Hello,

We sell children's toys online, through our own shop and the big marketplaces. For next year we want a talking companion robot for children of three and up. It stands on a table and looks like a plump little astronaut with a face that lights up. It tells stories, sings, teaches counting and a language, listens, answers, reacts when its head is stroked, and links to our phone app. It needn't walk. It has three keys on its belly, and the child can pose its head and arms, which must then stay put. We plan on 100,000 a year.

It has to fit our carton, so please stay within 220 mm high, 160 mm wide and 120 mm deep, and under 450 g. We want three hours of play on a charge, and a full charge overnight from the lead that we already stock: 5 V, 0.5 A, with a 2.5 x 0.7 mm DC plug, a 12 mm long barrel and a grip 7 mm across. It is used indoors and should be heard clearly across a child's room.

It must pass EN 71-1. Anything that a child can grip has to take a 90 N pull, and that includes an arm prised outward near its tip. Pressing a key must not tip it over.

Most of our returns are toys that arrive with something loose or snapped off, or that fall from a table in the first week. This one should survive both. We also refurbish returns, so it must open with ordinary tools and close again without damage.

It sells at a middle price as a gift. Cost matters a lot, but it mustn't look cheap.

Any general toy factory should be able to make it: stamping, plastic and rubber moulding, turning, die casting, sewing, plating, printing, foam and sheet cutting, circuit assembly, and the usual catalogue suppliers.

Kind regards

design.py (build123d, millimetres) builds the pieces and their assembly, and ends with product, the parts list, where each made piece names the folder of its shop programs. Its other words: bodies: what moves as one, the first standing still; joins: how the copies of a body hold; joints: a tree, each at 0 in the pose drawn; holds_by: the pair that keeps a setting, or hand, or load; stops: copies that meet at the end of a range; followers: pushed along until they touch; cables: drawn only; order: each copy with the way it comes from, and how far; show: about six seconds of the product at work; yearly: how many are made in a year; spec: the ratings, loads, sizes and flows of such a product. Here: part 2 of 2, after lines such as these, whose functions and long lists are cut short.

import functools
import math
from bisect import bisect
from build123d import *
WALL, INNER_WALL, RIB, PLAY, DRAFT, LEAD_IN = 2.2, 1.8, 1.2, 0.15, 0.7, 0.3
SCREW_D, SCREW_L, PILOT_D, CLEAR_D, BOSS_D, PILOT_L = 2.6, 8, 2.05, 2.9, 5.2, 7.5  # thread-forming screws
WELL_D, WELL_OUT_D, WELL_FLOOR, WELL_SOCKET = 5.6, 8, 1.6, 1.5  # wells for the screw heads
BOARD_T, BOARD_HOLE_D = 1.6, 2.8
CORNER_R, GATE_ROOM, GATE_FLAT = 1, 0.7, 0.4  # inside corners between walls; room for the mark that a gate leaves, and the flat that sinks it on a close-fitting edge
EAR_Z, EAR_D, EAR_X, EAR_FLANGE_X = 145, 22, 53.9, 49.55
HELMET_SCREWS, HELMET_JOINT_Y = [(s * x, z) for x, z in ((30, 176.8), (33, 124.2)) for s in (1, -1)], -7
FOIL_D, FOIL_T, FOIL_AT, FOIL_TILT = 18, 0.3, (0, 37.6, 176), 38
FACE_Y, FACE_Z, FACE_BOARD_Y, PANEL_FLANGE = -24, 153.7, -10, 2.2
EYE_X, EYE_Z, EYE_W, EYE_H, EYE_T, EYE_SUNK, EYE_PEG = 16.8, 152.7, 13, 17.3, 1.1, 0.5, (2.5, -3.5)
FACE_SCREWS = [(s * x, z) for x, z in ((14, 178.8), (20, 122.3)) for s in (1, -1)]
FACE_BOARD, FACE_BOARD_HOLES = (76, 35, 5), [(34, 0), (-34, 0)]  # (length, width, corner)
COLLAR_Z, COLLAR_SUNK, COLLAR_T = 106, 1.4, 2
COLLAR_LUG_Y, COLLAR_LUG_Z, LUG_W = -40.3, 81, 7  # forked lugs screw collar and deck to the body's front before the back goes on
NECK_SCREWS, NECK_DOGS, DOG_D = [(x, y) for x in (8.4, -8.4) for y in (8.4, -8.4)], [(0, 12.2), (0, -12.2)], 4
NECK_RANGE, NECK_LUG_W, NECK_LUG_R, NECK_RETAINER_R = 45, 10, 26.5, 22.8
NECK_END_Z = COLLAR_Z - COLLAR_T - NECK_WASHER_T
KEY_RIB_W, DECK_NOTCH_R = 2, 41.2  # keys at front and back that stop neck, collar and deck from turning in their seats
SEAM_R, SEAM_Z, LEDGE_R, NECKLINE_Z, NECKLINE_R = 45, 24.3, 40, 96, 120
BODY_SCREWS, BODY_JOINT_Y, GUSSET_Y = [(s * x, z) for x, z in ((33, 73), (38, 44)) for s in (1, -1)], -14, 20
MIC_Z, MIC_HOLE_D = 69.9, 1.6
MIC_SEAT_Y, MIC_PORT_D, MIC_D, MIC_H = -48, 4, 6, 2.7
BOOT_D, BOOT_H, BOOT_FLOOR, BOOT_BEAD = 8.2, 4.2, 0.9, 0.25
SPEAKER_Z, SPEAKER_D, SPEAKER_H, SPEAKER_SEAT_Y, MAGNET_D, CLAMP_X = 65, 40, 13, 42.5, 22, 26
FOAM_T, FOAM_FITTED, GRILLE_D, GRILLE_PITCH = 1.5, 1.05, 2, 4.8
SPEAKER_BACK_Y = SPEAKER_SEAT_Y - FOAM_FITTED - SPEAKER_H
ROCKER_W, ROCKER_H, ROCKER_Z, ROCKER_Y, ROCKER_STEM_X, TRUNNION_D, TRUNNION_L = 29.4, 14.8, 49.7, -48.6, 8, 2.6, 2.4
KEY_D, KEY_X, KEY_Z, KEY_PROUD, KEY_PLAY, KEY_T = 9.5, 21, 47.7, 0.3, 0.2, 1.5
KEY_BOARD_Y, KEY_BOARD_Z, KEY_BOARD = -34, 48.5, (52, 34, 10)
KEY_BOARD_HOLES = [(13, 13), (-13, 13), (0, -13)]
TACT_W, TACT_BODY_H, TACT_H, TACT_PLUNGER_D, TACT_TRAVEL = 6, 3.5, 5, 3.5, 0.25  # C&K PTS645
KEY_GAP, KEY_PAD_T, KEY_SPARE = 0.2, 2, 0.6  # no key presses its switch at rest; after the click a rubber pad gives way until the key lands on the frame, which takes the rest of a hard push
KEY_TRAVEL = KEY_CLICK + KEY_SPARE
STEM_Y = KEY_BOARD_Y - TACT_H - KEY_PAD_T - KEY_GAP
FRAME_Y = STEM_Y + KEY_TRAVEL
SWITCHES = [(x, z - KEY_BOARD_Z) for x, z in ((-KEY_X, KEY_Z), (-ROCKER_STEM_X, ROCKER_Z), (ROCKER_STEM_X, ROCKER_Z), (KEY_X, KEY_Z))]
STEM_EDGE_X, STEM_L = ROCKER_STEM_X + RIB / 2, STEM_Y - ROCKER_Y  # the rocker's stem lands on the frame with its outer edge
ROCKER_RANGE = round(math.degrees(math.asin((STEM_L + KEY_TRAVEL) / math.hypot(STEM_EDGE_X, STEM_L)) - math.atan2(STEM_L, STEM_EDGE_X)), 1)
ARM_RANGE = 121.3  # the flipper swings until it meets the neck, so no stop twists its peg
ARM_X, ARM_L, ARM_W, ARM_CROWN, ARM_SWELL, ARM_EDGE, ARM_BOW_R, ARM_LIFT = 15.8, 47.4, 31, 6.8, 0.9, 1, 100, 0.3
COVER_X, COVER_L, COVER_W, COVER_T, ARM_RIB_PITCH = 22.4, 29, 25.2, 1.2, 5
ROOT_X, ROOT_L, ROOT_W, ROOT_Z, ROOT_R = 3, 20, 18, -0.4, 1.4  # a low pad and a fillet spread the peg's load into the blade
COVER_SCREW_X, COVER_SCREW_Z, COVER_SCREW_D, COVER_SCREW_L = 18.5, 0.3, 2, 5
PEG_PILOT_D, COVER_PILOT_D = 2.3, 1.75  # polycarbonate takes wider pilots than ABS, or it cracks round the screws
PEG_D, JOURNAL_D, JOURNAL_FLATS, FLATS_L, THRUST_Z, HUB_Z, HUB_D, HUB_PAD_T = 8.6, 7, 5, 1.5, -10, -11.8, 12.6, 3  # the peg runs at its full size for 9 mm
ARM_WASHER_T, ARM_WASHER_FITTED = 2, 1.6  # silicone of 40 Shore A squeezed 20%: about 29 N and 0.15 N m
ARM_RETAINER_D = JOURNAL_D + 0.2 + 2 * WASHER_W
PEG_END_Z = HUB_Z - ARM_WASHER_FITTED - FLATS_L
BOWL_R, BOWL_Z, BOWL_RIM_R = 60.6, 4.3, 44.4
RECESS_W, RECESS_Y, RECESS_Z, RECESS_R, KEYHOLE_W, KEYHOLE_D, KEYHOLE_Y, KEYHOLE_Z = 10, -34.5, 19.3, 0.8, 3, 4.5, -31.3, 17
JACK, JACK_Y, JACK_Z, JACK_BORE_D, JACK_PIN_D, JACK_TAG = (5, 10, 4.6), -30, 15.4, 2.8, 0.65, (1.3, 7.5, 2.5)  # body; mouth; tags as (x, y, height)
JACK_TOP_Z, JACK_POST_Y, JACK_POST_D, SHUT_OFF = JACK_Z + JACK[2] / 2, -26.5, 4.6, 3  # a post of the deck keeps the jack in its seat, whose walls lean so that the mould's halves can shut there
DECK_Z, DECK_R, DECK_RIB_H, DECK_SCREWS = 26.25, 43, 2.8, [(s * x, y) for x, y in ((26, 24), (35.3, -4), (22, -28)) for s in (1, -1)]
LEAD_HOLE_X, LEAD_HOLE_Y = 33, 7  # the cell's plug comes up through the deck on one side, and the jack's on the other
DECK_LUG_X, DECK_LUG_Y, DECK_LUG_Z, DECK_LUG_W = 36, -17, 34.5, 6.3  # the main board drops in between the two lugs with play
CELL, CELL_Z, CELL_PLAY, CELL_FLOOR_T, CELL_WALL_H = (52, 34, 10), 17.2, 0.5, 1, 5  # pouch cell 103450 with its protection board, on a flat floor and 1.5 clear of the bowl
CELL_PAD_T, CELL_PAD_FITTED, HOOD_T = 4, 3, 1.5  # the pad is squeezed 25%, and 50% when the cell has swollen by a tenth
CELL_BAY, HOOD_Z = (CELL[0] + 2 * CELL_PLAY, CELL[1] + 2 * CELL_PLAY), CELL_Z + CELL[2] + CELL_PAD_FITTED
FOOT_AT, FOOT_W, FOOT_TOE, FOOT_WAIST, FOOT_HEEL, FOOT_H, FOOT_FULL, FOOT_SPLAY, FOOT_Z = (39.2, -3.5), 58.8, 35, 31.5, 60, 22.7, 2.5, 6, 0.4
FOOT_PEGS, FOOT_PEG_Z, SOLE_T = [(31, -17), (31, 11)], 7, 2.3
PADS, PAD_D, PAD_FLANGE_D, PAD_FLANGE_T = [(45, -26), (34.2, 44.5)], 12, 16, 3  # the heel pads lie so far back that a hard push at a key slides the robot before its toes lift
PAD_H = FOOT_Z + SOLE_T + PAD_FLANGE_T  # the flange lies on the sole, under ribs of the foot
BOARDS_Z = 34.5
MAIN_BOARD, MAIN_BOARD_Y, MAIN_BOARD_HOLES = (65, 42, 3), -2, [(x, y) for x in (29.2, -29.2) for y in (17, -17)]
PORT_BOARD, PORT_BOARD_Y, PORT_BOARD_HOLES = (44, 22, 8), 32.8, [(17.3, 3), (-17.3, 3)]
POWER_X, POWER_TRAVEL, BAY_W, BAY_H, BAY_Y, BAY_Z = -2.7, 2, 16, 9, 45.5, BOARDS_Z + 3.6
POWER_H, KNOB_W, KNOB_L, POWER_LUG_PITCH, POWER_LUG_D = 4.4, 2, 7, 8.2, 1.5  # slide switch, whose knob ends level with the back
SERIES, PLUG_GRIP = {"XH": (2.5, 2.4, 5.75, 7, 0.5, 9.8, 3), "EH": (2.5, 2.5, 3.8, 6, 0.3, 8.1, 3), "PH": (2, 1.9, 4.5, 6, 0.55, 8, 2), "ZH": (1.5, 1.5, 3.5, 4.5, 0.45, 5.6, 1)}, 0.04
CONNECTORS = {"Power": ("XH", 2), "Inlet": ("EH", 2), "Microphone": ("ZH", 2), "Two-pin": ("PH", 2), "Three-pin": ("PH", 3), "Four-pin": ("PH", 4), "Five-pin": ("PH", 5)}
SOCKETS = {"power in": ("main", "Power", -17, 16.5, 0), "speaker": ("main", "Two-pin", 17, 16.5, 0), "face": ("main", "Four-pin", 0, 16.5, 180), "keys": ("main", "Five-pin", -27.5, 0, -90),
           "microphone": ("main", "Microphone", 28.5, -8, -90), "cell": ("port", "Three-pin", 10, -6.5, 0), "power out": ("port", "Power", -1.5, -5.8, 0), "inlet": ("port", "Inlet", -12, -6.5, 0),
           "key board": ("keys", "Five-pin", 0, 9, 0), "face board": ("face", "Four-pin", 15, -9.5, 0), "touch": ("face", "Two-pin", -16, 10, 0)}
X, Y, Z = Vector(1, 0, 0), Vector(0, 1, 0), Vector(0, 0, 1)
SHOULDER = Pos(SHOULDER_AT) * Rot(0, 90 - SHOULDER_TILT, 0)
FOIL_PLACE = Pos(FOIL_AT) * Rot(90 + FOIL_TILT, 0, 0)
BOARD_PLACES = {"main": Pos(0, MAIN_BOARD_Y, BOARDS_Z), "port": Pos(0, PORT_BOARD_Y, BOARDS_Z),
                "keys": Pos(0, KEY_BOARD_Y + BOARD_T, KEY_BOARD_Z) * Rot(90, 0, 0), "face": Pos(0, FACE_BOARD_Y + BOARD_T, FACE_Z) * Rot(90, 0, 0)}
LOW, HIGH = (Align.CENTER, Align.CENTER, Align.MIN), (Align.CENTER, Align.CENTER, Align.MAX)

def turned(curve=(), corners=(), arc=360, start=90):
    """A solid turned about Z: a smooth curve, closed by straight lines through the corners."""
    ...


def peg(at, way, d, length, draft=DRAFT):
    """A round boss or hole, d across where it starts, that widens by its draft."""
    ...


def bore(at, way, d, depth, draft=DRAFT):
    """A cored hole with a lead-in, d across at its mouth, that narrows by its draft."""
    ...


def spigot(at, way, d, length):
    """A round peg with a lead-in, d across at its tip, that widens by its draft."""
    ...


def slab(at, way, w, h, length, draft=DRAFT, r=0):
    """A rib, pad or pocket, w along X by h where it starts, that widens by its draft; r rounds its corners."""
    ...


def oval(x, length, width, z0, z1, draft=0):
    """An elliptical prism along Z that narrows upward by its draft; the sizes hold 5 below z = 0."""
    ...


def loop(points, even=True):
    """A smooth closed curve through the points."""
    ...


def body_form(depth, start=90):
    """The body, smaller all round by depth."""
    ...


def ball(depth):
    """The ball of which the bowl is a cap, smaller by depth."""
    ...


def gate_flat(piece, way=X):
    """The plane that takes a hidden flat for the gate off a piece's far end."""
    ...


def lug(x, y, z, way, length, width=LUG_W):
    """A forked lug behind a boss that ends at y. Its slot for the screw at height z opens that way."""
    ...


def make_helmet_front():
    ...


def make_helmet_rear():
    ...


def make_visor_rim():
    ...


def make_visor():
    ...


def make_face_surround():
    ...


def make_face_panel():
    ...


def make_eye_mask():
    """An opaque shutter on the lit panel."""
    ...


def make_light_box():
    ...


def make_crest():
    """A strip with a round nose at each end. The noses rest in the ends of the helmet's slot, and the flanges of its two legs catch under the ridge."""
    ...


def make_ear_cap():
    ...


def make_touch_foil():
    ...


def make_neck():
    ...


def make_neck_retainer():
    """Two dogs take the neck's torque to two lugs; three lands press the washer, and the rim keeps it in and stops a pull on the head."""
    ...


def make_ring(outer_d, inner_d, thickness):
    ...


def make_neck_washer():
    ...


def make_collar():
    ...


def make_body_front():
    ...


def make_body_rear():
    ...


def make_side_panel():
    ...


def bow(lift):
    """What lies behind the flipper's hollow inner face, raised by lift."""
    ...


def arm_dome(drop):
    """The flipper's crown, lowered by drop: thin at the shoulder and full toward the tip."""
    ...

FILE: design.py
def make_arm():
    with BuildPart() as room:
        add(oval(COVER_X, COVER_L - 2, COVER_W - 2, -15, 12))
        add(arm_dome(INNER_WALL + 0.1), mode=Mode.INTERSECT)
        add(peg((COVER_SCREW_X, 0, COVER_SCREW_Z + 1), Z, 2.2 * COVER_SCREW_D, 8), mode=Mode.SUBTRACT)
        add([slab((COVER_X, y, -8), Z, COVER_L, RIB, 20) for y in (ARM_RIB_PITCH, -ARM_RIB_PITCH)], mode=Mode.SUBTRACT)
        add(slab((COVER_SCREW_X - 9.5, 0, COVER_SCREW_Z + 1.1), Z, 16, RIB, 10), mode=Mode.SUBTRACT)
    with BuildPart() as rebate:
        add(oval(COVER_X, COVER_L, COVER_W, -16, 12))
        add(bow(COVER_T), mode=Mode.INTERSECT)
    with BuildPart() as root:
        for z, less in ((ROOT_Z, 2), (ROOT_Z + 1.2, 0)):
            with BuildSketch(Plane.XY.offset(z)):
                with Locations((ROOT_X, 0)):
                    Ellipse((ROOT_L - less) / 2, (ROOT_W - less) / 2)
        loft(ruled=True)
        add(peg((0, 0, THRUST_Z), Z, PEG_D, ROOT_Z + 0.5 - THRUST_Z))
        fillet(root.edges().filter_by(GeomType.CIRCLE).group_by(Axis.Z)[-1], ROOT_R)
    with BuildPart() as part:
        add(oval(ARM_X, ARM_L, ARM_W, -14, 12))
        add(arm_dome(0), mode=Mode.INTERSECT)
        fillet(max(part.faces(), key=lambda face: face.center().Z).edges(), 0.8)
        add(bow(0), mode=Mode.SUBTRACT)
        add([root.part, spigot((0, 0, PEG_END_Z), Z, JOURNAL_D - 0.15, THRUST_Z - PEG_END_Z)])
        add(room.part, mode=Mode.SUBTRACT)
        add(rebate.part, mode=Mode.SUBTRACT)
        with Locations(*((s * (JOURNAL_FLATS / 2 + 2), 0, PEG_END_Z) for s in (1, -1))):
            Box(4, 8, 2 * FLATS_L + 0.4, mode=Mode.SUBTRACT)
        add([bore((0, 0, PEG_END_Z), Z, PEG_PILOT_D, -PEG_END_Z - 1, 0.55), bore((COVER_SCREW_X, 0, COVER_SCREW_Z + 1), Z, COVER_PILOT_D, COVER_SCREW_L - 0.6)], mode=Mode.SUBTRACT)
    return part.part


def make_arm_cover():
    with BuildPart() as part:
        add(oval(COVER_X, COVER_L - 0.2, COVER_W - 0.2, -16, 12))
        add(bow(COVER_T), mode=Mode.INTERSECT)
        add(peg((COVER_SCREW_X, 0, COVER_SCREW_Z + 1), -Z, 6.4, 5, 1))
        add(bow(0), mode=Mode.SUBTRACT)
        split(bisect_by=gate_flat(part.part))
        add([peg((COVER_SCREW_X, 0, COVER_SCREW_Z), -Z, 4.3, 5, 1), peg((COVER_SCREW_X, 0, -1), Z, COVER_SCREW_D + 0.2, 4, 0)], mode=Mode.SUBTRACT)
    return part.part


def make_arm_retainer():
    """Turns with the peg by two flats, so that its screw carries no torque."""
    with BuildPart() as part:
        with BuildSketch(Plane.XY.offset(-RIB)):
            Circle(ARM_RETAINER_D / 2)
            Circle(CLEAR_D / 2, mode=Mode.SUBTRACT)
        extrude(amount=RIB + FLATS_L)
        with BuildSketch():
            Circle(JOURNAL_D / 2 + 0.05)
            Rectangle(JOURNAL_FLATS + 0.2, 2 * JOURNAL_D, mode=Mode.INTERSECT)
        extrude(amount=FLATS_L, mode=Mode.SUBTRACT)
    return part.part


def make_arm_washer():
    return make_ring(ARM_RETAINER_D, JOURNAL_D + 0.2, ARM_WASHER_T)


# Keys

def make_oblong_key():
    with BuildPart() as hollow:
        add(slab((0, -54, ROCKER_Z), Y, ROCKER_W - 2 * RIB - 0.2, ROCKER_H - 2 * RIB - 0.2, 9, r=ROCKER_H))
        add(body_form(KEY_T + 0.3 - KEY_PROUD), mode=Mode.INTERSECT)
        add([slab((x, STEM_Y, ROCKER_Z), -Y, RIB, ROCKER_H, 14) for x in (ROCKER_STEM_X, -ROCKER_STEM_X)], mode=Mode.SUBTRACT)
    with BuildPart() as groove:
        add(Pos(0, 0, ROCKER_Z) * Rot(0, 90, 0) * slab((0, -50, 0), -Y, 6.2, 1, 5, 0, 1))
        add(body_form(0.5 - KEY_PROUD), mode=Mode.SUBTRACT)
    with BuildPart() as part:
        add(slab((0, -54, ROCKER_Z), Y, ROCKER_W - 0.1, ROCKER_H - 0.1, 54 + ROCKER_Y, r=ROCKER_H))
        add(body_form(-KEY_PROUD), mode=Mode.INTERSECT)
        add([hollow.part, groove.part], mode=Mode.SUBTRACT)
        add([slab((x, STEM_Y, ROCKER_Z), -Y, RIB, 8, STEM_L + 0.5) for x in (ROCKER_STEM_X, -ROCKER_STEM_X)])
        add([peg((0, ROCKER_Y, ROCKER_Z + s * (ROCKER_H / 2 + TRUNNION_L)), -s * Z, TRUNNION_D, TRUNNION_L + 1, 0) for s in (1, -1)])
    return part.part


@functools.cache
def round_key():
    with BuildPart() as hollow:
        add(peg((KEY_X, -54, KEY_Z), Y, KEY_D - 2 * RIB - 0.2, 14))
        add(body_form(KEY_T - KEY_PROUD), mode=Mode.INTERSECT)
        add(slab((KEY_X, STEM_Y + 1, KEY_Z), -Y, RIB, KEY_D, 15), mode=Mode.SUBTRACT)
    with BuildPart() as part:
        add(peg((KEY_X, -54, KEY_Z), Y, KEY_D - 0.05, 54 + STEM_Y))
        add(body_form(-KEY_PROUD), mode=Mode.INTERSECT)
        add(slab((KEY_X, STEM_Y, KEY_Z), -Y, 3, KEY_D + 3.4, KEY_T, 0))
        add(hollow.part, mode=Mode.SUBTRACT)
    return part.part


def make_play_key():
    with BuildPart() as part:
        add(round_key())
    return part.part


def make_mode_key():
    with BuildPart() as part:
        add(round_key().mirror(Plane.YZ))
    return part.part


def make_key_frame():
    """In the key board's plane; z = 0 lies on the board."""
    w, h, r = KEY_BOARD
    top = KEY_BOARD_Y - FRAME_Y
    with BuildPart() as part:
        add(slab((0, 0, top), -Z, w, h, top, 1, r))
        add(slab((0, 0, top - 1.4), -Z, w - 2 * RIB, h - 2 * RIB, top, 1, r - RIB), mode=Mode.SUBTRACT)
        post = KEY_BOARD_Y - ROCKER_Y - TRUNNION_D / 2 - PLAY
        add([slab((0, ROCKER_Z - KEY_BOARD_Z + s * (ROCKER_H / 2 + 1.4), post), -Z, 4, 1.6, post - top + 0.5) for s in (1, -1)])
        add([peg((x, y, -1), Z, TACT_PLUNGER_D + 0.8, top + 2, 0) for x, y in SWITCHES], mode=Mode.SUBTRACT)
        add([peg((x, y, -1), Z, BOSS_D + 0.4, top + 2) for x, y in KEY_BOARD_HOLES], mode=Mode.SUBTRACT)
    return part.part


def make_key_pad():
    with BuildPart() as part:
        Cylinder(TACT_PLUNGER_D / 2, KEY_PAD_T, align=LOW)
    return part.part


# Sound

def make_microphone_boot():
    """Two beads grip the pocket; the bore is stretched 5% over the capsule, and a lip closes behind it."""
    r, seat, back = BOOT_D / 2 - 0.05, 0.95 * MIC_D / 2, BOOT_FLOOR + MIC_H
    beads = [point for z in (1.2, 3) for point in ((r, z - 0.6), (r + BOOT_BEAD, z), (r, z + 0.6))]
    with BuildPart() as part:
        add(turned(corners=[(MIC_PORT_D / 2, 0), (r, 0), *beads, (r, BOOT_H), (seat - 0.2, BOOT_H), (seat - 0.2, back), (seat, back), (seat, BOOT_FLOOR), (MIC_PORT_D / 2, BOOT_FLOOR)]))
    return part.part


def make_speaker_gasket():
    return make_ring(SPEAKER_D, SPEAKER_D - 6.4, FOAM_T)


def make_speaker_clamp():
    with BuildPart() as part:
        with BuildSketch():
            SlotCenterToCenter(2 * CLAMP_X, 11)
        extrude(amount=4.8, taper=1)
        with BuildSketch(Plane.XY.offset(4.8)):
            SlotCenterToCenter(2 * CLAMP_X, 11 - 2 * RIB - 0.2)
        extrude(amount=INNER_WALL - 4.8, taper=1, mode=Mode.SUBTRACT)
        with Locations((CLAMP_X, 0), (-CLAMP_X, 0)):
            Cylinder(CLEAR_D / 2, 10, mode=Mode.SUBTRACT)
    return part.part


# Base

def recess(grow=0.0):
    """The T-shaped inlet low on the front: a pocket with round upper corners, and a keyhole behind it."""
    with BuildPart() as pocket:
        add(slab((0, RECESS_Y - 5, RECESS_Z + grow), -Z, RECESS_W + 2 * grow, 10 + 2 * grow, 12, 1))
        fillet(pocket.edges().filter_by(lambda edge: edge.center().Z > RECESS_Z - 10 and abs(edge.center().X) > 1), RECESS_R + grow)
    return [pocket.part,
            slab((0, (RECESS_Y + KEYHOLE_Y) / 2 - 0.5, KEYHOLE_Z + grow), -Z, KEYHOLE_W + 2 * grow, KEYHOLE_Y - RECESS_Y + 1, 9, 1),
            peg((0, KEYHOLE_Y, KEYHOLE_Z + grow), -Z, KEYHOLE_D + 2 * grow, 10, 1)]


def jack_seat():
    """The jack drops in from above. The seat breaks into the back of the keyhole, which opens the way to the jack's mouth."""
    width, length, height = JACK
    return slab((0, JACK_Y + length / 2, JACK_Z - height / 2), Z, width + 0.1, length + 0.1, 7, SHUT_OFF)


def gate_relief(grow=0.0):
    """A shallow flat on the bowl's rim that clears the shells' gate marks."""
    return slab((SEAM_R, 0, SEAM_Z - GATE_ROOM - grow), Z, 4.6 + 2 * grow, 32, 1, 2)


def foot_pegs():
    return [(s * x, y) for x, y in FOOT_PEGS for s in (1, -1)]


def make_bowl():
    length, width = CELL_BAY
    with BuildPart() as inside:
        add([peg((x, y, DECK_Z), -Z, BOSS_D, 15) for x, y in DECK_SCREWS])
        add([slab((x, 0, CELL_Z - CELL_FLOOR_T), -Z, RIB, width + RIB, 13) for x in (14, 0, -14)])
        add([slab((0, y, CELL_Z - CELL_FLOOR_T), -Z, length + RIB, RIB, 13) for y in (8, -8)])
        add([slab((s * (length + RIB) / 2, 0, CELL_Z + CELL_WALL_H), -Z, RIB, width - 10, 15) for s in (1, -1)])
        add([slab((0, s * (width + RIB) / 2, CELL_Z + CELL_WALL_H), -Z, length - 14, RIB, 17) for s in (1, -1)])
        add(recess(1.5))
        add(slab((0, JACK_Y + JACK[1] / 2 + 0.3, JACK_TOP_Z + 0.3), -Z, JACK[0] + 2 * RIB + 0.7, JACK[1] + 2 * RIB + 1, 12))
        add(slab((0, JACK_Y + JACK[1] - 3.4, JACK_TOP_Z + 1), -Z, JACK[0] - 1.4, 5.4, 14, -DRAFT) & ball(WALL), mode=Mode.SUBTRACT)
        add(ball(1), mode=Mode.INTERSECT)
    with BuildPart() as part:
        add(ball(0))
        add(ball(WALL), mode=Mode.SUBTRACT)
        add(peg((0, 0, SEAM_Z), -Z, 2 * BOWL_RIM_R, 25, -1), mode=Mode.INTERSECT)
        add(inside.part)
        with BuildPart(mode=Mode.ADD):  # pegs for the feet
            add([spigot((x, y, FOOT_PEG_Z), Z, BOSS_D, 14) for x, y in foot_pegs()])
            add(ball(1), mode=Mode.SUBTRACT)
        add(recess(), mode=Mode.SUBTRACT)
        add(jack_seat(), mode=Mode.SUBTRACT)
        add(gate_relief(), mode=Mode.SUBTRACT)
        add([bore((x, y, FOOT_PEG_Z), Z, PILOT_D, PILOT_L) for x, y in foot_pegs()], mode=Mode.SUBTRACT)
        add([bore((x, y, DECK_Z), -Z, PILOT_D, PILOT_L) for x, y in DECK_SCREWS], mode=Mode.SUBTRACT)
    return part.part


def board_screws():
    return [(x, MAIN_BOARD_Y + y) for x, y in MAIN_BOARD_HOLES] + [(x, PORT_BOARD_Y + y) for x, y in PORT_BOARD_HOLES]


def hood(grow=0.0):
    """The room for the cell's pad under the deck's hood."""
    return slab((0, 0, HOOD_Z + grow), -Z, CELL_BAY[0] + 2 * grow, CELL_BAY[1] + 2 * grow, HOOD_Z - DECK_Z + (grow - 1 if grow else 1), 1, 0.8 + grow)


def make_deck():
    """Covers the cell with a hood, holds the jack down, carries two boards, and catches the shells' ledge between its rim and the bowl's."""
    with BuildPart() as part:
        with BuildSketch(Plane.XY.offset(DECK_Z)):
            Circle(DECK_R)
            with Locations((LEAD_HOLE_X, LEAD_HOLE_Y), (-LEAD_HOLE_X, LEAD_HOLE_Y)):
                RectangleRounded(6, 10, 2, mode=Mode.SUBTRACT)
            with Locations((0, DECK_NOTCH_R + 2), (0, -DECK_NOTCH_R - 2)):
                Rectangle(KEY_RIB_W + 2 * PLAY, 4, mode=Mode.SUBTRACT)
            with Locations(*DECK_SCREWS):
                Circle(CLEAR_D / 2, mode=Mode.SUBTRACT)
        extrude(amount=INNER_WALL)
        with BuildSketch(Plane.XY.offset(DECK_Z)):
            Circle(LEDGE_R - PLAY)
            Circle(LEDGE_R - PLAY - 1.4, mode=Mode.SUBTRACT)
        extrude(amount=-2.4)
        add(turned(corners=[(LEDGE_R - PLAY - 0.5, DECK_Z - 2.5), (LEDGE_R + 2, DECK_Z - 2.5), (LEDGE_R + 2, DECK_Z - 1.9), (LEDGE_R - PLAY + 0.1, DECK_Z - 1.9)]), mode=Mode.SUBTRACT)
        top = DECK_Z + INNER_WALL
        add(turned(corners=[(LEDGE_R - 1.2, top - 0.5), (LEDGE_R + 0.9, top - 0.5), (LEDGE_R + 0.8, top + DECK_RIB_H), (LEDGE_R - 1.1, top + DECK_RIB_H)]))  # stiffens the rim between the screws
        add([peg((x, y, BOARDS_Z), -Z, BOSS_D, BOARDS_Z - DECK_Z - 1) for x, y in board_screws()])
        add([hood(HOOD_T), *(lug(x, DECK_LUG_Y, DECK_LUG_Z, Z, DECK_LUG_Z - DECK_Z + 2, DECK_LUG_W) for x in (DECK_LUG_X, -DECK_LUG_X))])
        add(spigot((0, JACK_POST_Y, JACK_TOP_Z + PLAY), Z, JACK_POST_D, DECK_Z - JACK_TOP_Z))
        add([hood(), peg((0, JACK_POST_Y, JACK_TOP_Z + INNER_WALL), Z, JACK_POST_D - 2 * RIB, 12)], mode=Mode.SUBTRACT)
        add([bore((x, y, BOARDS_Z), -Z, PILOT_D, BOARDS_Z - DECK_Z - 1.2) for x, y in board_screws()], mode=Mode.SUBTRACT)
    return part.part


def make_cell_pad():
    with BuildPart() as part:
        with BuildSketch():
            RectangleRounded(CELL[0] - 8, CELL[1] - 6, 3)
        extrude(amount=CELL_PAD_T)
    return part.part


def make_cell_floor():
    """A stiff sheet on the bowl's ribs, so that the pouch lies on its whole face."""
    with BuildPart() as part:
        with BuildSketch():
            RectangleRounded(CELL_BAY[0] - 0.6, CELL_BAY[1] - 0.6, 3)
        extrude(amount=CELL_FLOOR_T)
    return part.part


def footprint(z, full=1.0, less=0.0, first=0):
    """The foot's egg-shaped outline at height z, scaled by full and smaller by less: 16 points, of which number 12, counted from 0, is the heel."""
    ring = [(math.cos(k * math.pi / 8), math.sin(k * math.pi / 8)) for k in range(first, first + 16)]
    reach = lambda s: FOOT_WAIST + ((FOOT_TOE if s > 0 else FOOT_HEEL) - FOOT_WAIST) * abs(s)
    points = [Vector(-c * (FOOT_W / 2 * full - less), -s * (reach(s) * full - less), z).rotate(Axis.Z, FOOT_SPLAY) + Vector(FOOT_AT) for c, s in ring]
    return Wire([loop(points)])


def foot_form(depth):
    """The foot's dome, smaller all round by depth."""
    sections = []
    for up in (0, 0.15, 0.3, 0.45, 0.6, 0.72, 0.82, 0.9, 0.95, 0.98, 0.993, 0.999):
        full = (1 - up ** FOOT_FULL) ** (1 / FOOT_FULL) * (1 - 0.015 * up)
        sections.append(footprint(FOOT_Z - depth / 4 + up * (FOOT_H - FOOT_Z - depth * 3 / 4), full, depth * full))
    return Solid.make_loft(sections)


def sole_form(less, z0, z1):
    return Solid.extrude(Face(footprint(z0, 1, less, 12)), Z * (z1 - z0))


@functools.cache
def foot():
    with BuildPart() as room:
        add(foot_form(WALL))
        add(ball(-INNER_WALL), mode=Mode.SUBTRACT)
        fillet(room.faces().filter_by(GeomType.SPHERE).edges().filter_by(GeomType.BSPLINE), CORNER_R)
        add([slab((x, y, PAD_H), Z, w, h, 20) for x, y in PADS for w, h in ((PAD_FLANGE_D - 2, RIB), (RIB, PAD_FLANGE_D - 2))], mode=Mode.SUBTRACT)  # crossed ribs that bear on the pads
    with BuildPart() as part:
        add(foot_form(0))
        add(ball(-0.03), mode=Mode.SUBTRACT)
        add(room.part, mode=Mode.SUBTRACT)
        add(sole_form(RIB, -1, FOOT_Z + SOLE_T), mode=Mode.SUBTRACT)
        add([peg((x, y, FOOT_PEG_Z), Z, BOSS_D + 2 * PLAY, 14) for x, y in FOOT_PEGS], mode=Mode.SUBTRACT)
    return part.part


@functools.cache
def sole():
    with BuildPart() as part:
        add(sole_form(RIB + PLAY, FOOT_Z + 0.1, FOOT_Z + SOLE_T))
        split(bisect_by=gate_flat(part.part, Y))
        add([peg((x, y, FOOT_PEG_Z), -Z, WELL_OUT_D, FOOT_PEG_Z - 1) for x, y in FOOT_PEGS])
        add([peg((x, y, FOOT_PEG_Z - WELL_FLOOR), -Z, WELL_D, 7) for x, y in FOOT_PEGS], mode=Mode.SUBTRACT)
        add([peg((x, y, 0), Z, CLEAR_D, 10, 0) for x, y in FOOT_PEGS], mode=Mode.SUBTRACT)
        add([peg((x, y, 0), Z, PAD_D + 0.3, FOOT_Z + SOLE_T + 1, 0) for x, y in PADS], mode=Mode.SUBTRACT)
    return part.part


def make_left_foot():
    with BuildPart() as part:
        add(foot())
    return part.part


def make_right_foot():
    with BuildPart() as part:
        add(foot().mirror(Plane.YZ))
    return part.part


def make_left_sole():
    with BuildPart() as part:
        add(sole())
    return part.part


def make_right_sole():
    with BuildPart() as part:
        add(sole().mirror(Plane.YZ))
    return part.part


def make_pad():
    with BuildPart() as part:
        Cylinder(PAD_D / 2, PAD_H, align=LOW)
        with Locations((0, 0, PAD_H)):
            Cylinder(PAD_FLANGE_D / 2, PAD_FLANGE_T, align=HIGH)
    return part.part


# Circuit boards

def make_board(size, holes):
    with BuildPart() as part:
        with BuildSketch():
            RectangleRounded(*size)
            with Locations(*holes):
                Circle(BOARD_HOLE_D / 2, mode=Mode.SUBTRACT)
        extrude(amount=BOARD_T)
    return part.part


def make_main_board():
    return make_board(MAIN_BOARD, MAIN_BOARD_HOLES)


def make_port_board():
    with BuildPart() as part:
        add(make_board(PORT_BOARD, PORT_BOARD_HOLES))
        with BuildSketch():
            with Locations((POWER_X, POWER_PLACE.position.Y - PORT_BOARD_Y)):
                with GridLocations(POWER_LUG_PITCH, 0, 2, 1):
                    Circle(POWER_LUG_D / 2)
        extrude(amount=BOARD_T, mode=Mode.SUBTRACT)
    return part.part


def make_key_board():
    return make_board(KEY_BOARD, KEY_BOARD_HOLES)


def make_face_board():
    return make_board(FACE_BOARD, FACE_BOARD_HOLES)


# Bought parts

def make_screw(d=SCREW_D, length=SCREW_L):
    """A pan-head thread-forming screw with a cross recess."""
    head_r, head_h = 0.945 * d, 0.83 * d
    with BuildPart() as part:
        add(turned(corners=[(0, -length), (0.1 * d, -length), (d / 2, 0.8 * d - length), (d / 2, 0), (head_r, 0), (head_r, 0.58 * head_h), (0.67 * head_r, head_h), (0, head_h)]))
        with BuildSketch(Plane.XY.offset(head_h)):
            Rectangle(d, d / 5), Rectangle(d / 5, d)
        extrude(amount=-head_h / 2, mode=Mode.SUBTRACT)
    return part.part


def make_cell():
    with BuildPart() as part:
        Box(*CELL, align=LOW)
        fillet(part.edges().filter_by(Axis.X), 2)
    return part.part


def make_speaker():
    r = SPEAKER_D / 2
    with BuildPart() as part:
        add(turned(corners=[(0, 2), (5, 3.6), (r - 3.5, 0.8), (r - 3.3, 0), (r, 0), (r, 2.7), (r - 2.5, 2.7), (MAGNET_D / 2 + 1, 8), (MAGNET_D / 2, 8), (MAGNET_D / 2, SPEAKER_H), (0, SPEAKER_H)]))
        with Locations((0, -14.5, 6.5)):
            Box(12, 5, 1)  # solder tags
    return part.part


def make_microphone():
    with BuildPart() as part:
        Cylinder(MIC_D / 2, MIC_H, align=LOW)
    return part.part


def make_tact_switch():
    with BuildPart() as part:
        Box(TACT_W, TACT_W, TACT_BODY_H, align=LOW)
        with Locations((0, 0, 2)):
            Cylinder(TACT_PLUNGER_D / 2 + 0.05, TACT_BODY_H, align=LOW, mode=Mode.SUBTRACT)
    return part.part


def make_tact_plunger():
    with BuildPart() as part:
        with Locations((0, 0, TACT_H)):
            Cylinder(TACT_PLUNGER_D / 2, TACT_H - 2 - TACT_TRAVEL, align=HIGH)
    return part.part


def make_power_switch():
    with BuildPart() as part:
        Box(8.6, POWER_H, POWER_H, align=LOW)
        with Locations((0, POWER_H / 2, POWER_H / 2)):
            Box(KNOB_W + POWER_TRAVEL, 5, KNOB_W + 0.1, mode=Mode.SUBTRACT)
    return part.part


def make_power_knob():
    with BuildPart() as part:
        with Locations((-POWER_TRAVEL / 2, POWER_H / 2 + KNOB_L, POWER_H / 2)):
            Box(KNOB_W, KNOB_L + 2.4, KNOB_W, align=(Align.CENTER, Align.MAX, Align.CENTER))
    return part.part


def make_charging_jack():
    """For a DC plug 2.5 x 0.7, centre positive. Its mouth lies at y = 0, and its two solder tags point up."""
    x, y, high = JACK_TAG
    with BuildPart() as part:
        Box(*JACK, align=(Align.CENTER, Align.MIN, Align.CENTER))
        add(bore((0, 0, 0), Y, JACK_BORE_D, JACK[1] - 2, 0), mode=Mode.SUBTRACT)
        add(peg((0, 1, 0), Y, JACK_PIN_D, JACK[1] - 2, 0))
        with Locations((x, y, JACK[2] / 2), (-x, y, JACK[2] / 2)):
            Box(0.3, 3, high, align=LOW)
    return part.part

def series_of(kind):
    """A connector's number of pins, and the sizes of its series."""
    series, pins = CONNECTORS[kind]
    return pins, *SERIES[series]


def plug_section(kind, grip=0.0):
    pins, pitch, ends, width, _, offset, *_ = series_of(kind)
    with BuildSketch() as section:
        with Locations((0, -offset)):
            Rectangle(pitch * pins + ends - 1.1 + grip, width - 1.2)
        with Locations((0, width / 2 - offset - 0.5)):
            Rectangle(1, 1)  # the key
    return section.sketch


def make_socket(kind):
    pins, pitch, ends, width, height, offset, *_ = series_of(kind)
    with BuildPart() as part:
        with Locations((0, -offset, 0)):
            Box(pitch * pins + ends, width, height, align=LOW)
        extrude(Pos(0, 0, 1.5) * plug_section(kind), height, mode=Mode.SUBTRACT)
    return part.part


def make_plug(kind):
    pins, pitch, ends, width, _, offset, top, _ = series_of(kind)
    with BuildPart() as part:
        extrude(Pos(0, 0, 1.5) * plug_section(kind, PLUG_GRIP), top - 1.5)
        with Locations((0, -offset, top)):
            Box(pitch * pins + ends - 0.1, width, 1, align=HIGH)
    return part.part


# Places

FORWARD, BACKWARD, DOWNWARD = Rot(90, 0, 0), Rot(-90, 0, 0), Rot(180, 0, 0)  # where a piece's z points
SHOULDERS = [SHOULDER, Rot(0, 0, 180) * SHOULDER]
TACT_PLACES = [BOARD_PLACES["keys"] * Pos(x, y, BOARD_T) for x, y in SWITCHES]
PORT_EDGE_Y = PORT_BOARD_Y + PORT_BOARD[1] / 2
POWER_PLACE, JACK_PLACE = Pos(POWER_X, PORT_EDGE_Y - 0.3 - POWER_H / 2, BOARDS_Z + BOARD_T), Pos(0, JACK_Y, JACK_Z)
SPEAKER_PLACE = Pos(0, SPEAKER_SEAT_Y - FOAM_FITTED, SPEAKER_Z) * FORWARD
SOCKET_PLACES = {name: BOARD_PLACES[board] * (Pos(x, y, BOARD_T) * Rot(0, 0, turn) if board in ("main", "port") else Pos(x, y, 0) * Rot(0, 180, 0))
                 for name, (board, _, x, y, turn) in SOCKETS.items()}
SCREWS = {
    "face board": [Pos(x, FACE_BOARD_Y + BOARD_T, FACE_Z) * BACKWARD for x, _ in FACE_BOARD_HOLES],
    "face": [Pos(x, FACE_Y + INNER_WALL, z) * BACKWARD for x, z in FACE_SCREWS],
    "helmet": [Pos(x, HELMET_JOINT_Y + WELL_FLOOR, z) * BACKWARD for x, z in HELMET_SCREWS],
    "neck": [Pos(x, y, NECK_END_Z - WALL) * DOWNWARD for x, y in NECK_SCREWS],
    "left arm": [SHOULDERS[0] * Pos(0, 0, PEG_END_Z - RIB) * DOWNWARD],
    "right arm": [SHOULDERS[1] * Pos(0, 0, PEG_END_Z - RIB) * DOWNWARD],
    "feet": [Pos(x, y, FOOT_PEG_Z - WELL_FLOOR) * DOWNWARD for x, y in foot_pegs()],
    "deck": [Pos(x, y, DECK_Z + INNER_WALL) for x, y in DECK_SCREWS],
    "key board": [Pos(x, KEY_BOARD_Y + BOARD_T, KEY_BOARD_Z + z) * BACKWARD for x, z in KEY_BOARD_HOLES],
    "speaker": [Pos(x, SPEAKER_BACK_Y - INNER_WALL, SPEAKER_Z) * FORWARD for x in (CLAMP_X, -CLAMP_X)],
    "body": [Pos(x, BODY_JOINT_Y + WELL_FLOOR, z) * BACKWARD for x, z in BODY_SCREWS],
    "boards": [Pos(x, y, BOARDS_Z + BOARD_T) for x, y in board_screws()],
    "deck lugs": [Pos(x, DECK_LUG_Y + INNER_WALL, DECK_LUG_Z) * BACKWARD for x in (DECK_LUG_X, -DECK_LUG_X)],
    "collar lug": [Pos(0, COLLAR_LUG_Y + INNER_WALL, COLLAR_LUG_Z) * BACKWARD],
}


def screws(*groups):
    every = [group for group, places in SCREWS.items() for _ in places]
    return [f"Screw-{k + 1}" for k, group in enumerate(every) if group in groups]


def of_kind(kind):
    return [name for name, socket in SOCKETS.items() if socket[1] == kind]


def connectors(half, *names):
    return [f"{SOCKETS[name][1]} {half}-{of_kind(SOCKETS[name][1]).index(name) + 1}" for name in names]


def copies(name, count):
    return [f"{name}-{k + 1}" for k in range(count)]


if __name__ == "__main__":
    eye_mask, ear_cap, side_panel, arm, arm_cover, arm_retainer, arm_washer = make_eye_mask(), make_ear_cap(), make_side_panel(), make_arm(), make_arm_cover(), make_arm_retainer(), make_arm_washer()
    pad, screw, cover_screw, tact_switch, tact_plunger = make_pad(), make_screw(), make_screw(COVER_SCREW_D, COVER_SCREW_L), make_tact_switch(), make_tact_plunger()
    key_pad, socket, plug = make_key_pad(), {kind: make_socket(kind) for kind in CONNECTORS}, {kind: make_plug(kind) for kind in CONNECTORS}
    assembly = Compound(children=[
        make_body_front(),  # Body front-1
        make_body_rear(),  # Body rear-1
        make_collar(),  # Collar-1
        make_bowl(),  # Bowl-1
        make_deck(),  # Deck-1
        make_left_foot(),  # Left foot-1
        make_right_foot(),  # Right foot-1
        make_left_sole(),  # Left sole-1
        make_right_sole(),  # Right sole-1
        *[Pos(s * x, y, 0) * pad for x, y in PADS for s in (1, -1)],  # Pad
        make_helmet_front(),  # Helmet front-1
        make_helmet_rear(),  # Helmet rear-1
        make_visor_rim(),  # Visor rim-1
        make_visor(),  # Visor-1
        make_face_surround(),  # Face surround-1
        make_face_panel(),  # Face panel-1
        *[Pos(x, FACE_Y + EYE_SUNK, EYE_Z) * FORWARD * eye_mask for x in (EYE_X, -EYE_X)],  # Eye mask
        make_light_box(),  # Light box-1
        BOARD_PLACES["face"] * make_face_board(),  # Face board-1
        make_crest(),  # Crest-1
        *[Pos(s * EAR_FLANGE_X, 0, EAR_Z) * Rot(0, s * 90, 0) * ear_cap for s in (1, -1)],  # Ear cap
        FOIL_PLACE * make_touch_foil(),  # Touch foil-1
        make_neck(),  # Neck-1
        Pos(0, 0, NECK_END_Z) * make_neck_washer(),  # Neck washer-1
        Pos(0, 0, NECK_END_Z) * make_neck_retainer(),  # Neck retainer-1
        *[place * side_panel for place in SHOULDERS],  # Side panel
        *[place * arm for place in SHOULDERS],  # Arm
        *[place * arm_cover for place in SHOULDERS],  # Arm cover
        *[place * Pos(COVER_SCREW_X, 0, COVER_SCREW_Z) * DOWNWARD * cover_screw for place in SHOULDERS],  # Cover screw
        *[place * Pos(0, 0, PEG_END_Z + FLATS_L) * arm_washer for place in SHOULDERS],  # Arm washer
        *[place * Pos(0, 0, PEG_END_Z) * arm_retainer for place in SHOULDERS],  # Arm retainer
        make_oblong_key(),  # Oblong key-1
        make_mode_key(),  # Mode key-1
        make_play_key(),  # Play key-1
        BOARD_PLACES["keys"] * Pos(0, 0, BOARD_T) * make_key_frame(),  # Key frame-1
        BOARD_PLACES["keys"] * make_key_board(),  # Key board-1
        *[place * tact_switch for place in TACT_PLACES],  # Tact switch
        *[place * tact_plunger for place in TACT_PLACES],  # Tact plunger
        *[place * Pos(0, 0, TACT_H) * key_pad for place in TACT_PLACES],  # Key pad
        Pos(0, MIC_SEAT_Y, MIC_Z) * BACKWARD * make_microphone_boot(),  # Microphone boot-1
        Pos(0, MIC_SEAT_Y + BOOT_FLOOR, MIC_Z) * BACKWARD * make_microphone(),  # Microphone-1
        Pos(0, SPEAKER_SEAT_Y, SPEAKER_Z) * FORWARD * make_speaker_gasket(),  # Speaker gasket-1
        SPEAKER_PLACE * make_speaker(),  # Speaker-1
        SPEAKER_PLACE * Pos(0, 0, SPEAKER_H) * make_speaker_clamp(),  # Speaker clamp-1
        Pos(0, 0, CELL_Z - CELL_FLOOR_T) * make_cell_floor(),  # Cell floor-1
        Pos(0, 0, CELL_Z) * make_cell(),  # Cell-1
        Pos(0, 0, CELL_Z + CELL[2]) * make_cell_pad(),  # Cell pad-1
        BOARD_PLACES["main"] * make_main_board(),  # Main board-1
        BOARD_PLACES["port"] * make_port_board(),  # Port board-1
        JACK_PLACE * make_charging_jack(),  # Charging jack-1
        POWER_PLACE * make_power_switch(),  # Power switch-1
        POWER_PLACE * make_power_knob(),  # Power knob-1
        *[SOCKET_PLACES[name] * socket["Power"] for name in of_kind("Power")],  # Power socket
        *[SOCKET_PLACES[name] * socket["Inlet"] for name in of_kind("Inlet")],  # Inlet socket
        *[SOCKET_PLACES[name] * socket["Microphone"] for name in of_kind("Microphone")],  # Microphone socket
        *[SOCKET_PLACES[name] * socket["Two-pin"] for name in of_kind("Two-pin")],  # Two-pin socket
        *[SOCKET_PLACES[name] * socket["Three-pin"] for name in of_kind("Three-pin")],  # Three-pin socket
        *[SOCKET_PLACES[name] * socket["Four-pin"] for name in of_kind("Four-pin")],  # Four-pin socket
        *[SOCKET_PLACES[name] * socket["Five-pin"] for name in of_kind("Five-pin")],  # Five-pin socket
        *[SOCKET_PLACES[name] * plug["Power"] for name in of_kind("Power")],  # Power plug
        *[SOCKET_PLACES[name] * plug["Inlet"] for name in of_kind("Inlet")],  # Inlet plug
        *[SOCKET_PLACES[name] * plug["Microphone"] for name in of_kind("Microphone")],  # Microphone plug
        *[SOCKET_PLACES[name] * plug["Two-pin"] for name in of_kind("Two-pin")],  # Two-pin plug
        *[SOCKET_PLACES[name] * plug["Three-pin"] for name in of_kind("Three-pin")],  # Three-pin plug
        *[SOCKET_PLACES[name] * plug["Four-pin"] for name in of_kind("Four-pin")],  # Four-pin plug
        *[SOCKET_PLACES[name] * plug["Five-pin"] for name in of_kind("Five-pin")],  # Five-pin plug
        *[place * screw for places in SCREWS.values() for place in places],  # Screw
    ])


def made(material, finish, *names):
    return {name: {"folder": name.lower().replace(" ", "_"), "material": material, "finish": finish} for name in names}


def put(names, way=None, travel=60):
    return {"put": names, "from": list(way), "travel": travel} if way is not None else {"put": names}


def pins_of(name):
    """Where each wire leaves a plug, and the way out."""
    place, (pins, pitch, *_, offset, top, _) = SOCKET_PLACES[name], series_of(SOCKETS[name][1])
    return [(place * Pos((k - (pins - 1) / 2) * pitch, -offset, top)).position for k in range(pins)], Plane(place).z_dir


def harness(colours, start, ways, end, first="body", last="body"):
    """Wires side by side. start, end: (points, the way out); ways: (body, point, heading, across)."""
    count = len(colours)
    return [{"d": 0.9, "finish": f"{colour} plastic", "through": [[first, start[0][k], start[1]],
             *([body, Vector(at) + Vector(across) * (k - (count - 1) / 2) * 1.2, heading] for body, at, heading, across in ways), [last, end[0][k], -end[1]]]}
            for k, colour in enumerate(colours)]


def arm_steps(k, side):
    out = Plane(SHOULDERS[k - 1]).z_dir
    return {"group": f"{side} side", "steps": [put([f"Arm-{k}"]), put([f"Arm cover-{k}"], -out, 20), put([f"Cover screw-{k}"], -out, 20), put([f"Side panel-{k}"], -out, 30),
                                               put([f"Arm washer-{k}"], -out, 30), put([f"Arm retainer-{k}"], -out, 30), put(screws(f"{side} arm"), -out, 30)]}


WHITE, BLACK = "white plastic", "black plastic"
TOY_PULL, ARM_GRIP_X = 90, 35  # newtons: the tension test of EN 71-1; a flipper is also prised outward near its tip
TACT, SLIDE = "tact switch PTS645, 6 x 6 x 5, 1.6 N, 0.25 mm travel, with return spring", "slide switch SK-12D07VG7, SPDT, right angle, 7 mm knob, 0.3 A, 2 mm travel, with detent"
PLUNGERS = {"mode plunger": "Mode key-1", "back plunger": "Oblong key-1", "forward plunger": "Oblong key-1", "play plunger": "Play key-1"}
ON_BOARD = {"main": "Main board-1", "port": "Port board-1", "keys": "Key board-1", "face": "Face board-1"}
product = {
    "name": "Kids' smart companion robot",
    "yearly": 100000,
    "pieces": {
        **made("ABS", WHITE, "Body front", "Body rear", "Bowl", "Deck", "Left foot", "Right foot", "Left sole", "Right sole", "Helmet front", "Helmet rear", "Light box", "Neck",
               "Neck retainer", "Side panel", "Arm cover", "Arm retainer", "Key frame", "Speaker clamp"),
        **made("PC", WHITE, "Arm", "Cell floor"),
        **made("ABS", BLACK, "Collar", "Face surround", "Eye mask", "Oblong key", "Mode key", "Play key"),
        **made("ABS", "chrome", "Visor rim", "Crest", "Ear cap"),
        **made("PC", "#1c2426 clear", "Visor"),
        **made("PC", "#22dcdc plastic", "Face panel"),
        **made("silicone", "light grey rubber", "Arm washer", "Microphone boot"),
        **made("rubber EPDM", "light grey rubber", "Pad", "Key pad"),
        **made("foam", "black foam", "Neck washer", "Speaker gasket", "Cell pad"),
        **made("copper", "copper", "Touch foil"),
        **made("FR4", "green", "Main board", "Port board", "Key board"),
        **made("FR4", "white", "Face board"),
        "Screw": {"bought": f"TAPPING {SCREW_D}x{SCREW_L}"},
        "Cover screw": {"bought": f"TAPPING {COVER_SCREW_D}x{COVER_SCREW_L}"},
        "Cell": {"bought": "lithium polymer cell 103450, 3.7 V 1800 mAh, with protection board and NTC thermistor", "finish": "aluminium", "grams": 36},
        "Speaker": {"bought": "loudspeaker 40 mm, 4 ohm 3 W", "finish": "zinc steel", "grams": 24},
        "Microphone": {"bought": "electret microphone capsule 6 x 2.7", "finish": "aluminium", "grams": 0.3},
        "Tact switch": {"bought": TACT, "finish": BLACK, "grams": 0.2}, "Tact plunger": {"bought": TACT, "finish": "dark grey plastic", "grams": 0.05},
        "Power switch": {"bought": SLIDE, "finish": "zinc steel", "grams": 0.5}, "Power knob": {"bought": SLIDE, "finish": BLACK, "grams": 0.05},
        "Charging jack": {"bought": "DC power jack 2.5 x 0.7, 12 V 1 A, with solder tags", "finish": "light grey plastic", "grams": 0.5},
        **{f"{kind} {half}": {"bought": f"JST {series} {pins}-pin {half}, {SERIES[series][-1]} A", "finish": "#eee6cf plastic", "material": "PA6", "grams": 0.05 * pins}
           for kind, (series, pins) in CONNECTORS.items() for half in ("socket", "plug")},
    },
    "bodies": {
        "body": ["Body front-1"],
        "head": ["Helmet front-1", "Helmet rear-1", "Visor rim-1", "Visor-1", "Face surround-1", "Face panel-1", *copies("Eye mask", 2), "Light box-1", "Face board-1", "Crest-1", *copies("Ear cap", 2),
                 "Touch foil-1", "Neck-1", "Neck washer-1", "Neck retainer-1", *connectors("socket", "face board", "touch"), *connectors("plug", "face board", "touch"), *screws("face board", "face", "helmet", "neck")],
        **{f"{side} arm": [f"{name}-{k}" for name in ("Arm", "Arm cover", "Cover screw", "Arm washer", "Arm retainer")] + screws(f"{side} arm") for k, side in ((1, "left"), (2, "right"))},
        "mode key": ["Mode key-1"], "play key": ["Play key-1"], "oblong key": ["Oblong key-1"],
        **{name: [f"Tact plunger-{k + 1}", f"Key pad-{k + 1}"] for k, name in enumerate(PLUNGERS)},
        "power knob": ["Power knob-1"],
    },
    "joins": [
        *([eye, "Face panel-1", "glue"] for eye in copies("Eye mask", 2)), ["Touch foil-1", "Helmet rear-1", "glue"], ["Cell pad-1", "Cell-1", "glue"],
        *([pad, plunger, "glue"] for pad, plunger in zip(copies("Key pad", 4), copies("Tact plunger", 4))),
        ["Microphone boot-1", "Body front-1", "press"], ["Microphone-1", "Microphone boot-1", "press"],
        *([switch, "Key board-1", "solder"] for switch in copies("Tact switch", 4)), ["Power switch-1", "Port board-1", "solder"],
        *([*connectors("socket", name), ON_BOARD[board], "solder"] for name, (board, *_) in SOCKETS.items()),
        *([*connectors("plug", name), *connectors("socket", name), "press"] for name in SOCKETS),
    ],
    "joints": [  # nothing is driven
        {"name": "neck", "type": "hinge", "on": "body", "moves": "head", "at": [0, 0, COLLAR_Z], "axis": Z, "range": [-NECK_RANGE, NECK_RANGE], "holds_by": ["Neck washer-1", "Collar-1"]},
        *({"name": f"{side} shoulder", "type": "hinge", "on": "body", "moves": f"{side} arm", "at": SHOULDERS[k - 1].position, "axis": Plane(SHOULDERS[k - 1]).z_dir * sense, "range": [-ARM_RANGE, ARM_RANGE],
           "holds_by": [f"Arm washer-{k}", f"Side panel-{k}"]} for k, side, sense in ((1, "left", -1), (2, "right", 1))),
        *({"name": name, "type": "slide", "on": "body", "moves": name, "at": [x, STEM_Y, KEY_Z], "axis": Y, "range": [0, KEY_TRAVEL]} for name, x in (("mode key", -KEY_X), ("play key", KEY_X))),
        {"name": "oblong key", "type": "hinge", "on": "body", "moves": "oblong key", "at": [0, ROCKER_Y, ROCKER_Z], "axis": Z, "range": [-ROCKER_RANGE, ROCKER_RANGE]},
        *({"name": name, "type": "slide", "on": "body", "moves": name, "at": place.position, "axis": Y, "range": [0, TACT_TRAVEL]} for name, place in zip(PLUNGERS, TACT_PLACES)),
        # on at 0, off at the other end
        {"name": "power", "type": "slide", "on": "body", "moves": "power knob", "at": POWER_PLACE.position + Z * POWER_H / 2, "axis": X, "range": [0, POWER_TRAVEL], "holds_by": ["Power knob-1", "Power switch-1"]},
    ],
    "stops": [
        *({"joint": "neck", "at": s * NECK_RANGE, "between": ["Neck retainer-1", "Collar-1"]} for s in (1, -1)),
        *({"joint": f"{side} shoulder", "at": s * ARM_RANGE, "between": [f"Arm-{k}", "Neck-1"]} for k, side in ((1, "left"), (2, "right")) for s in (1, -1)),
        *({"joint": name.lower(), "at": at, "between": [f"{name}-1", other]} for name in ("Mode key", "Play key") for at, other in ((0, "Body front-1"), (KEY_TRAVEL, "Key frame-1"))),
        *({"joint": "oblong key", "at": s * ROCKER_RANGE, "between": ["Oblong key-1", "Key frame-1"]} for s in (1, -1)),
        *({"joint": "power", "at": at, "between": ["Power knob-1", "Power switch-1"]} for at in (0, POWER_TRAVEL)),
    ],
    "followers": [{"joint": name, "between": [f"Key pad-{k + 1}", key], "toward": -1} for k, (name, key) in enumerate(PLUNGERS.items())],
    # Rails: 5 V 0.5 A from the jack through a fuse and a diode to the charger, which gives the cell 0.43 A at most and so limits what the robot takes from the cable. 3.7 V, 1.5 A at most, from the cell through a 2 A fuse
    # and the power switch's transistors to amplifier, face and regulator. 3.3 V 0.6 A from the regulator to processor and story memory; 2.8 V, 2 mA each, from regulators of their own to microphone stage and touch chip.
    # Jack: charger, two wires with an EH plug. Cell and its thermistor: charger, three wires. Main board: port board, two wires with XH plugs. Speaker: class-D amplifier, two wires with a PH plug and a loop that lets the back come off.
    # Microphone: preamplifier and ADC, two wires with a ZH plug. Four keys: processor inputs, five wires. Face LEDs and touch chip: a PWM output and an input, four wires through the neck.
    # Touch foil: touch chip, one wire with a plug and a loop that lets the helmet's back stand 80 mm off.
    "cables": [
        *harness(("red", "yellow", "white", "black"), pins_of("face board"), [("head", (8, 11, 133), (-1, 0, -2), -X), ("head", (0, 0, 110), -Z, -X), ("body", (0, 0, 96), -Z, -X), ("body", (0, -6, 76), -Z, -X),
                                                                             ("body", (0, 12, 56), (0, 1, -2), -X)], pins_of("face"), first="head"),
        *harness(("black", "blue", "green", "yellow", "white"), pins_of("key board"), [("body", (-12, -7, 59), (-2, 1, 0), (-0.5, -0.85, 0))], pins_of("keys")),
        *harness(("red", "black"), ([Vector(x, MIC_SEAT_Y + BOOT_FLOOR + MIC_H, MIC_Z) for x in (-1, 1)], Y), [("body", (8, -28, 71), (1, 1, 0), X), ("body", (22, -14, 60), (1, 1, -2), -Y)], pins_of("microphone")),
        *harness(("black", "red"), ([(SPEAKER_PLACE * Pos(x, -15.5, 7)).position for x in (-3, 3)], -Y), [("body", (7, 18, 60), (0.2, -1, 1), X), ("body", (12, 4, 72), (1, -2, 0), X), ("body", (18, -1, 62), (0, 1, -2), X)], pins_of("speaker")),
        *harness(("red", "black"), pins_of("power out"), [("body", (-9.3, 20.3, 51.5), (-5, -4, 0), (0.7, -0.7, 0))], pins_of("power in")),
        *harness(("red", "black"), ([(JACK_PLACE * Pos(s * JACK_TAG[0], JACK_TAG[1] - s, JACK[2] / 2 + JACK_TAG[2])).position for s in (1, -1)], Z),
                 [("body", (-8, -22.5, 24), -X, Y), ("body", (-23, -21.5, 23.5), -X, Y), ("body", (-30.2, -12, 22), Y, X), ("body", (-30.4, -1, 21.5), Y, X), ("body", (-LEAD_HOLE_X, LEAD_HOLE_Y, DECK_Z + 1), Z, X),
                  ("body", (-33.8, 7.5, 35.5), Z, Y), ("body", (-26, 16, 49), (1, 2, 1.5), (-0.7, 0.7, 0)), ("body", (-18, 25, 52), (2, 1, 0), (-0.5, 0.85, 0))], pins_of("inlet")),
        *harness(("red", "black", "white"), ([Vector(CELL[0] / 2, LEAD_HOLE_Y + y, CELL_Z + 6.5) for y in (-2, 0, 2)], X), [("body", (LEAD_HOLE_X, LEAD_HOLE_Y, DECK_Z + 1), Z, Y), ("body", (33.8, 7.5, 35.5), Z, Y), ("body", (26, 16, 49), (-1, 2, 1.5), (0.7, 0.7, 0)), ("body", (17, 25, 53), (-2, 1, 0), (0.5, 0.85, 0))], pins_of("cell")),
        *harness(("green",), ([(FOIL_PLACE * Pos(0, 0, FOIL_T)).position], Plane(FOIL_PLACE).z_dir), [("head", (0, 30, 164), -Z, X), ("head", (-4, 39, 144), -Z, X), ("head", (-14, 25, 127), -Y, X),
                                                                                                      ("head", (-17, 14, 148), Z, X)], (pins_of("touch")[0][:1], Y), "head", "head"),
    ],
    "order": [
        {"group": "face board", "steps": [put(["Face board-1"]), put(connectors("socket", "face board", "touch"), Y, 15)]},
        {"group": "face panel", "steps": [put(["Face panel-1"]), put(copies("Eye mask", 2), -Y, 10)]},
        {"group": "face", "steps": [put(["Face surround-1"]), put(["@face panel"], Y, 30), put(["Light box-1"], Y, 30), put(["@face board"], Y, 30), put(screws("face board"), Y, 20), put(connectors("plug", "face board"), Y, 15)]},
        {"group": "helmet rear", "steps": [put(["Helmet rear-1"]), put(["Touch foil-1"], -Y, 60)]},
        {"group": "head", "steps": [put(["Helmet front-1"]), put(["Visor rim-1"], Y), put(["Visor-1"], Y), put(["@face"], Y), put(screws("face"), Y), put(["Crest-1"], Y, 40), put(copies("Ear cap", 2), Y, 20), put(["Neck-1"], Y),
                                    put(connectors("plug", "touch"), Y, 15), put(["@helmet rear"], Y), put(screws("helmet"), Y),
                                    put(["Collar-1"], -Z, 20), put(["Neck washer-1"], -Z, 20), put(["Neck retainer-1"], -Z, 20), put(screws("neck"), -Z, 30)]},
        arm_steps(1, "left"), arm_steps(2, "right"),
        {"group": "main board", "steps": [put(["Main board-1"]), put(connectors("socket", "power in", "speaker", "face", "keys", "microphone"), Z, 15)]},
        {"group": "port board", "steps": [put(["Port board-1"]), put(connectors("socket", "cell", "power out", "inlet"), Z, 15), put(["Power switch-1", "Power knob-1"], Z, 15)]},
        {"group": "base", "steps": [put(["Bowl-1"]), put(["Left foot-1", "Right foot-1"], -Z, 30), put(copies("Pad", 4), -Z, 20), put(["Left sole-1", "Right sole-1"], -Z, 20), put(screws("feet"), -Z, 20),
                                    put(["Charging jack-1"], Z, 30), put(["Cell floor-1"], Z, 30), put(["Cell-1"], Z, 30), put(["Cell pad-1"], Z, 20), put(["Deck-1"], Z, 20), put(screws("deck"), Z, 20), put(["@main board"], Z, 20), put(["@port board"], Z, 20),
                                    put(screws("boards"), Z, 20), put(connectors("plug", "power in", "power out", "inlet"), Z, 15)]},
        {"group": "key board", "steps": [put(["Key board-1"]), *(put([f"Tact switch-{k}", f"Tact plunger-{k}"], -Y, 15) for k in (1, 2, 3, 4)), put(copies("Key pad", 4), -Y, 15), put(connectors("socket", "key board"), Y, 15)]},
        {"group": "back", "steps": [put(["Body rear-1"]), put(["Speaker gasket-1"], -Y), put(["Speaker-1"], -Y), put(["Speaker clamp-1"], -Y), put(screws("speaker"), -Y)]},
        # each lead is made up with its plugs beforehand; the face lead is threaded through the neck as the head is closed, and its plugs are listed one by one
        put(["Body front-1"]), put(["Oblong key-1", "Mode key-1", "Play key-1"], Y), put(["Microphone boot-1"], Y), put(["Microphone-1"], Y), put(["Key frame-1"], Y), put(["@key board"], Y),
        put(screws("key board"), Y), put(connectors("plug", "key board"), Y), put(["@left side"], Y), put(["@right side"], Y), put(["@base"], Y, 110), put(screws("deck lugs"), Y, 80),
        put(["@head"], Y, 110), put(screws("collar lug"), Y, 100),
        *({"put": connectors("plug", name), "path": [[0, 0, 12], [0, 80, 0]]} for name in ("microphone", "keys", "face", "speaker", "cell")),
        put(["@back"], Y, 80), put(screws("body"), Y, 80),
    ],
    "show": [
        {"move": {"play key": KEY_TRAVEL}, "seconds": 0.4}, {"move": {"play key": 0}, "light": True, "seconds": 0.4},
        {"move": {"oblong key": ROCKER_RANGE}, "seconds": 0.4}, {"move": {"oblong key": -ROCKER_RANGE}, "seconds": 0.4},
        {"move": {"oblong key": 0, "mode key": KEY_TRAVEL}, "seconds": 0.4},
        {"move": {"mode key": 0, "neck": 35, "left shoulder": 75, "right shoulder": -25}, "seconds": 1.3},
        {"move": {"neck": -35, "left shoulder": -25, "right shoulder": 75}, "seconds": 1.6},
        {"move": {"neck": 0, "left shoulder": 0, "right shoulder": 0}, "seconds": 1.1},
    ],
    "spec": {"size": [137, None, 200], "grams": 415, "volts": 3.7, "watts": 2, "run_hours": 3,
             "loads": [{"on": name, "newtons": TOY_PULL, "way": way} for name, way in (("Ear cap-1", X), ("Helmet front-1", Z), ("Left foot-1", -Z), ("Arm-1", Plane(SHOULDER).x_dir))]
             + [{"on": "Arm-1", "newtons": TOY_PULL, "way": Plane(SHOULDER).z_dir, "at": (SHOULDER * Pos(ARM_GRIP_X, 0, -3)).position}]},
}
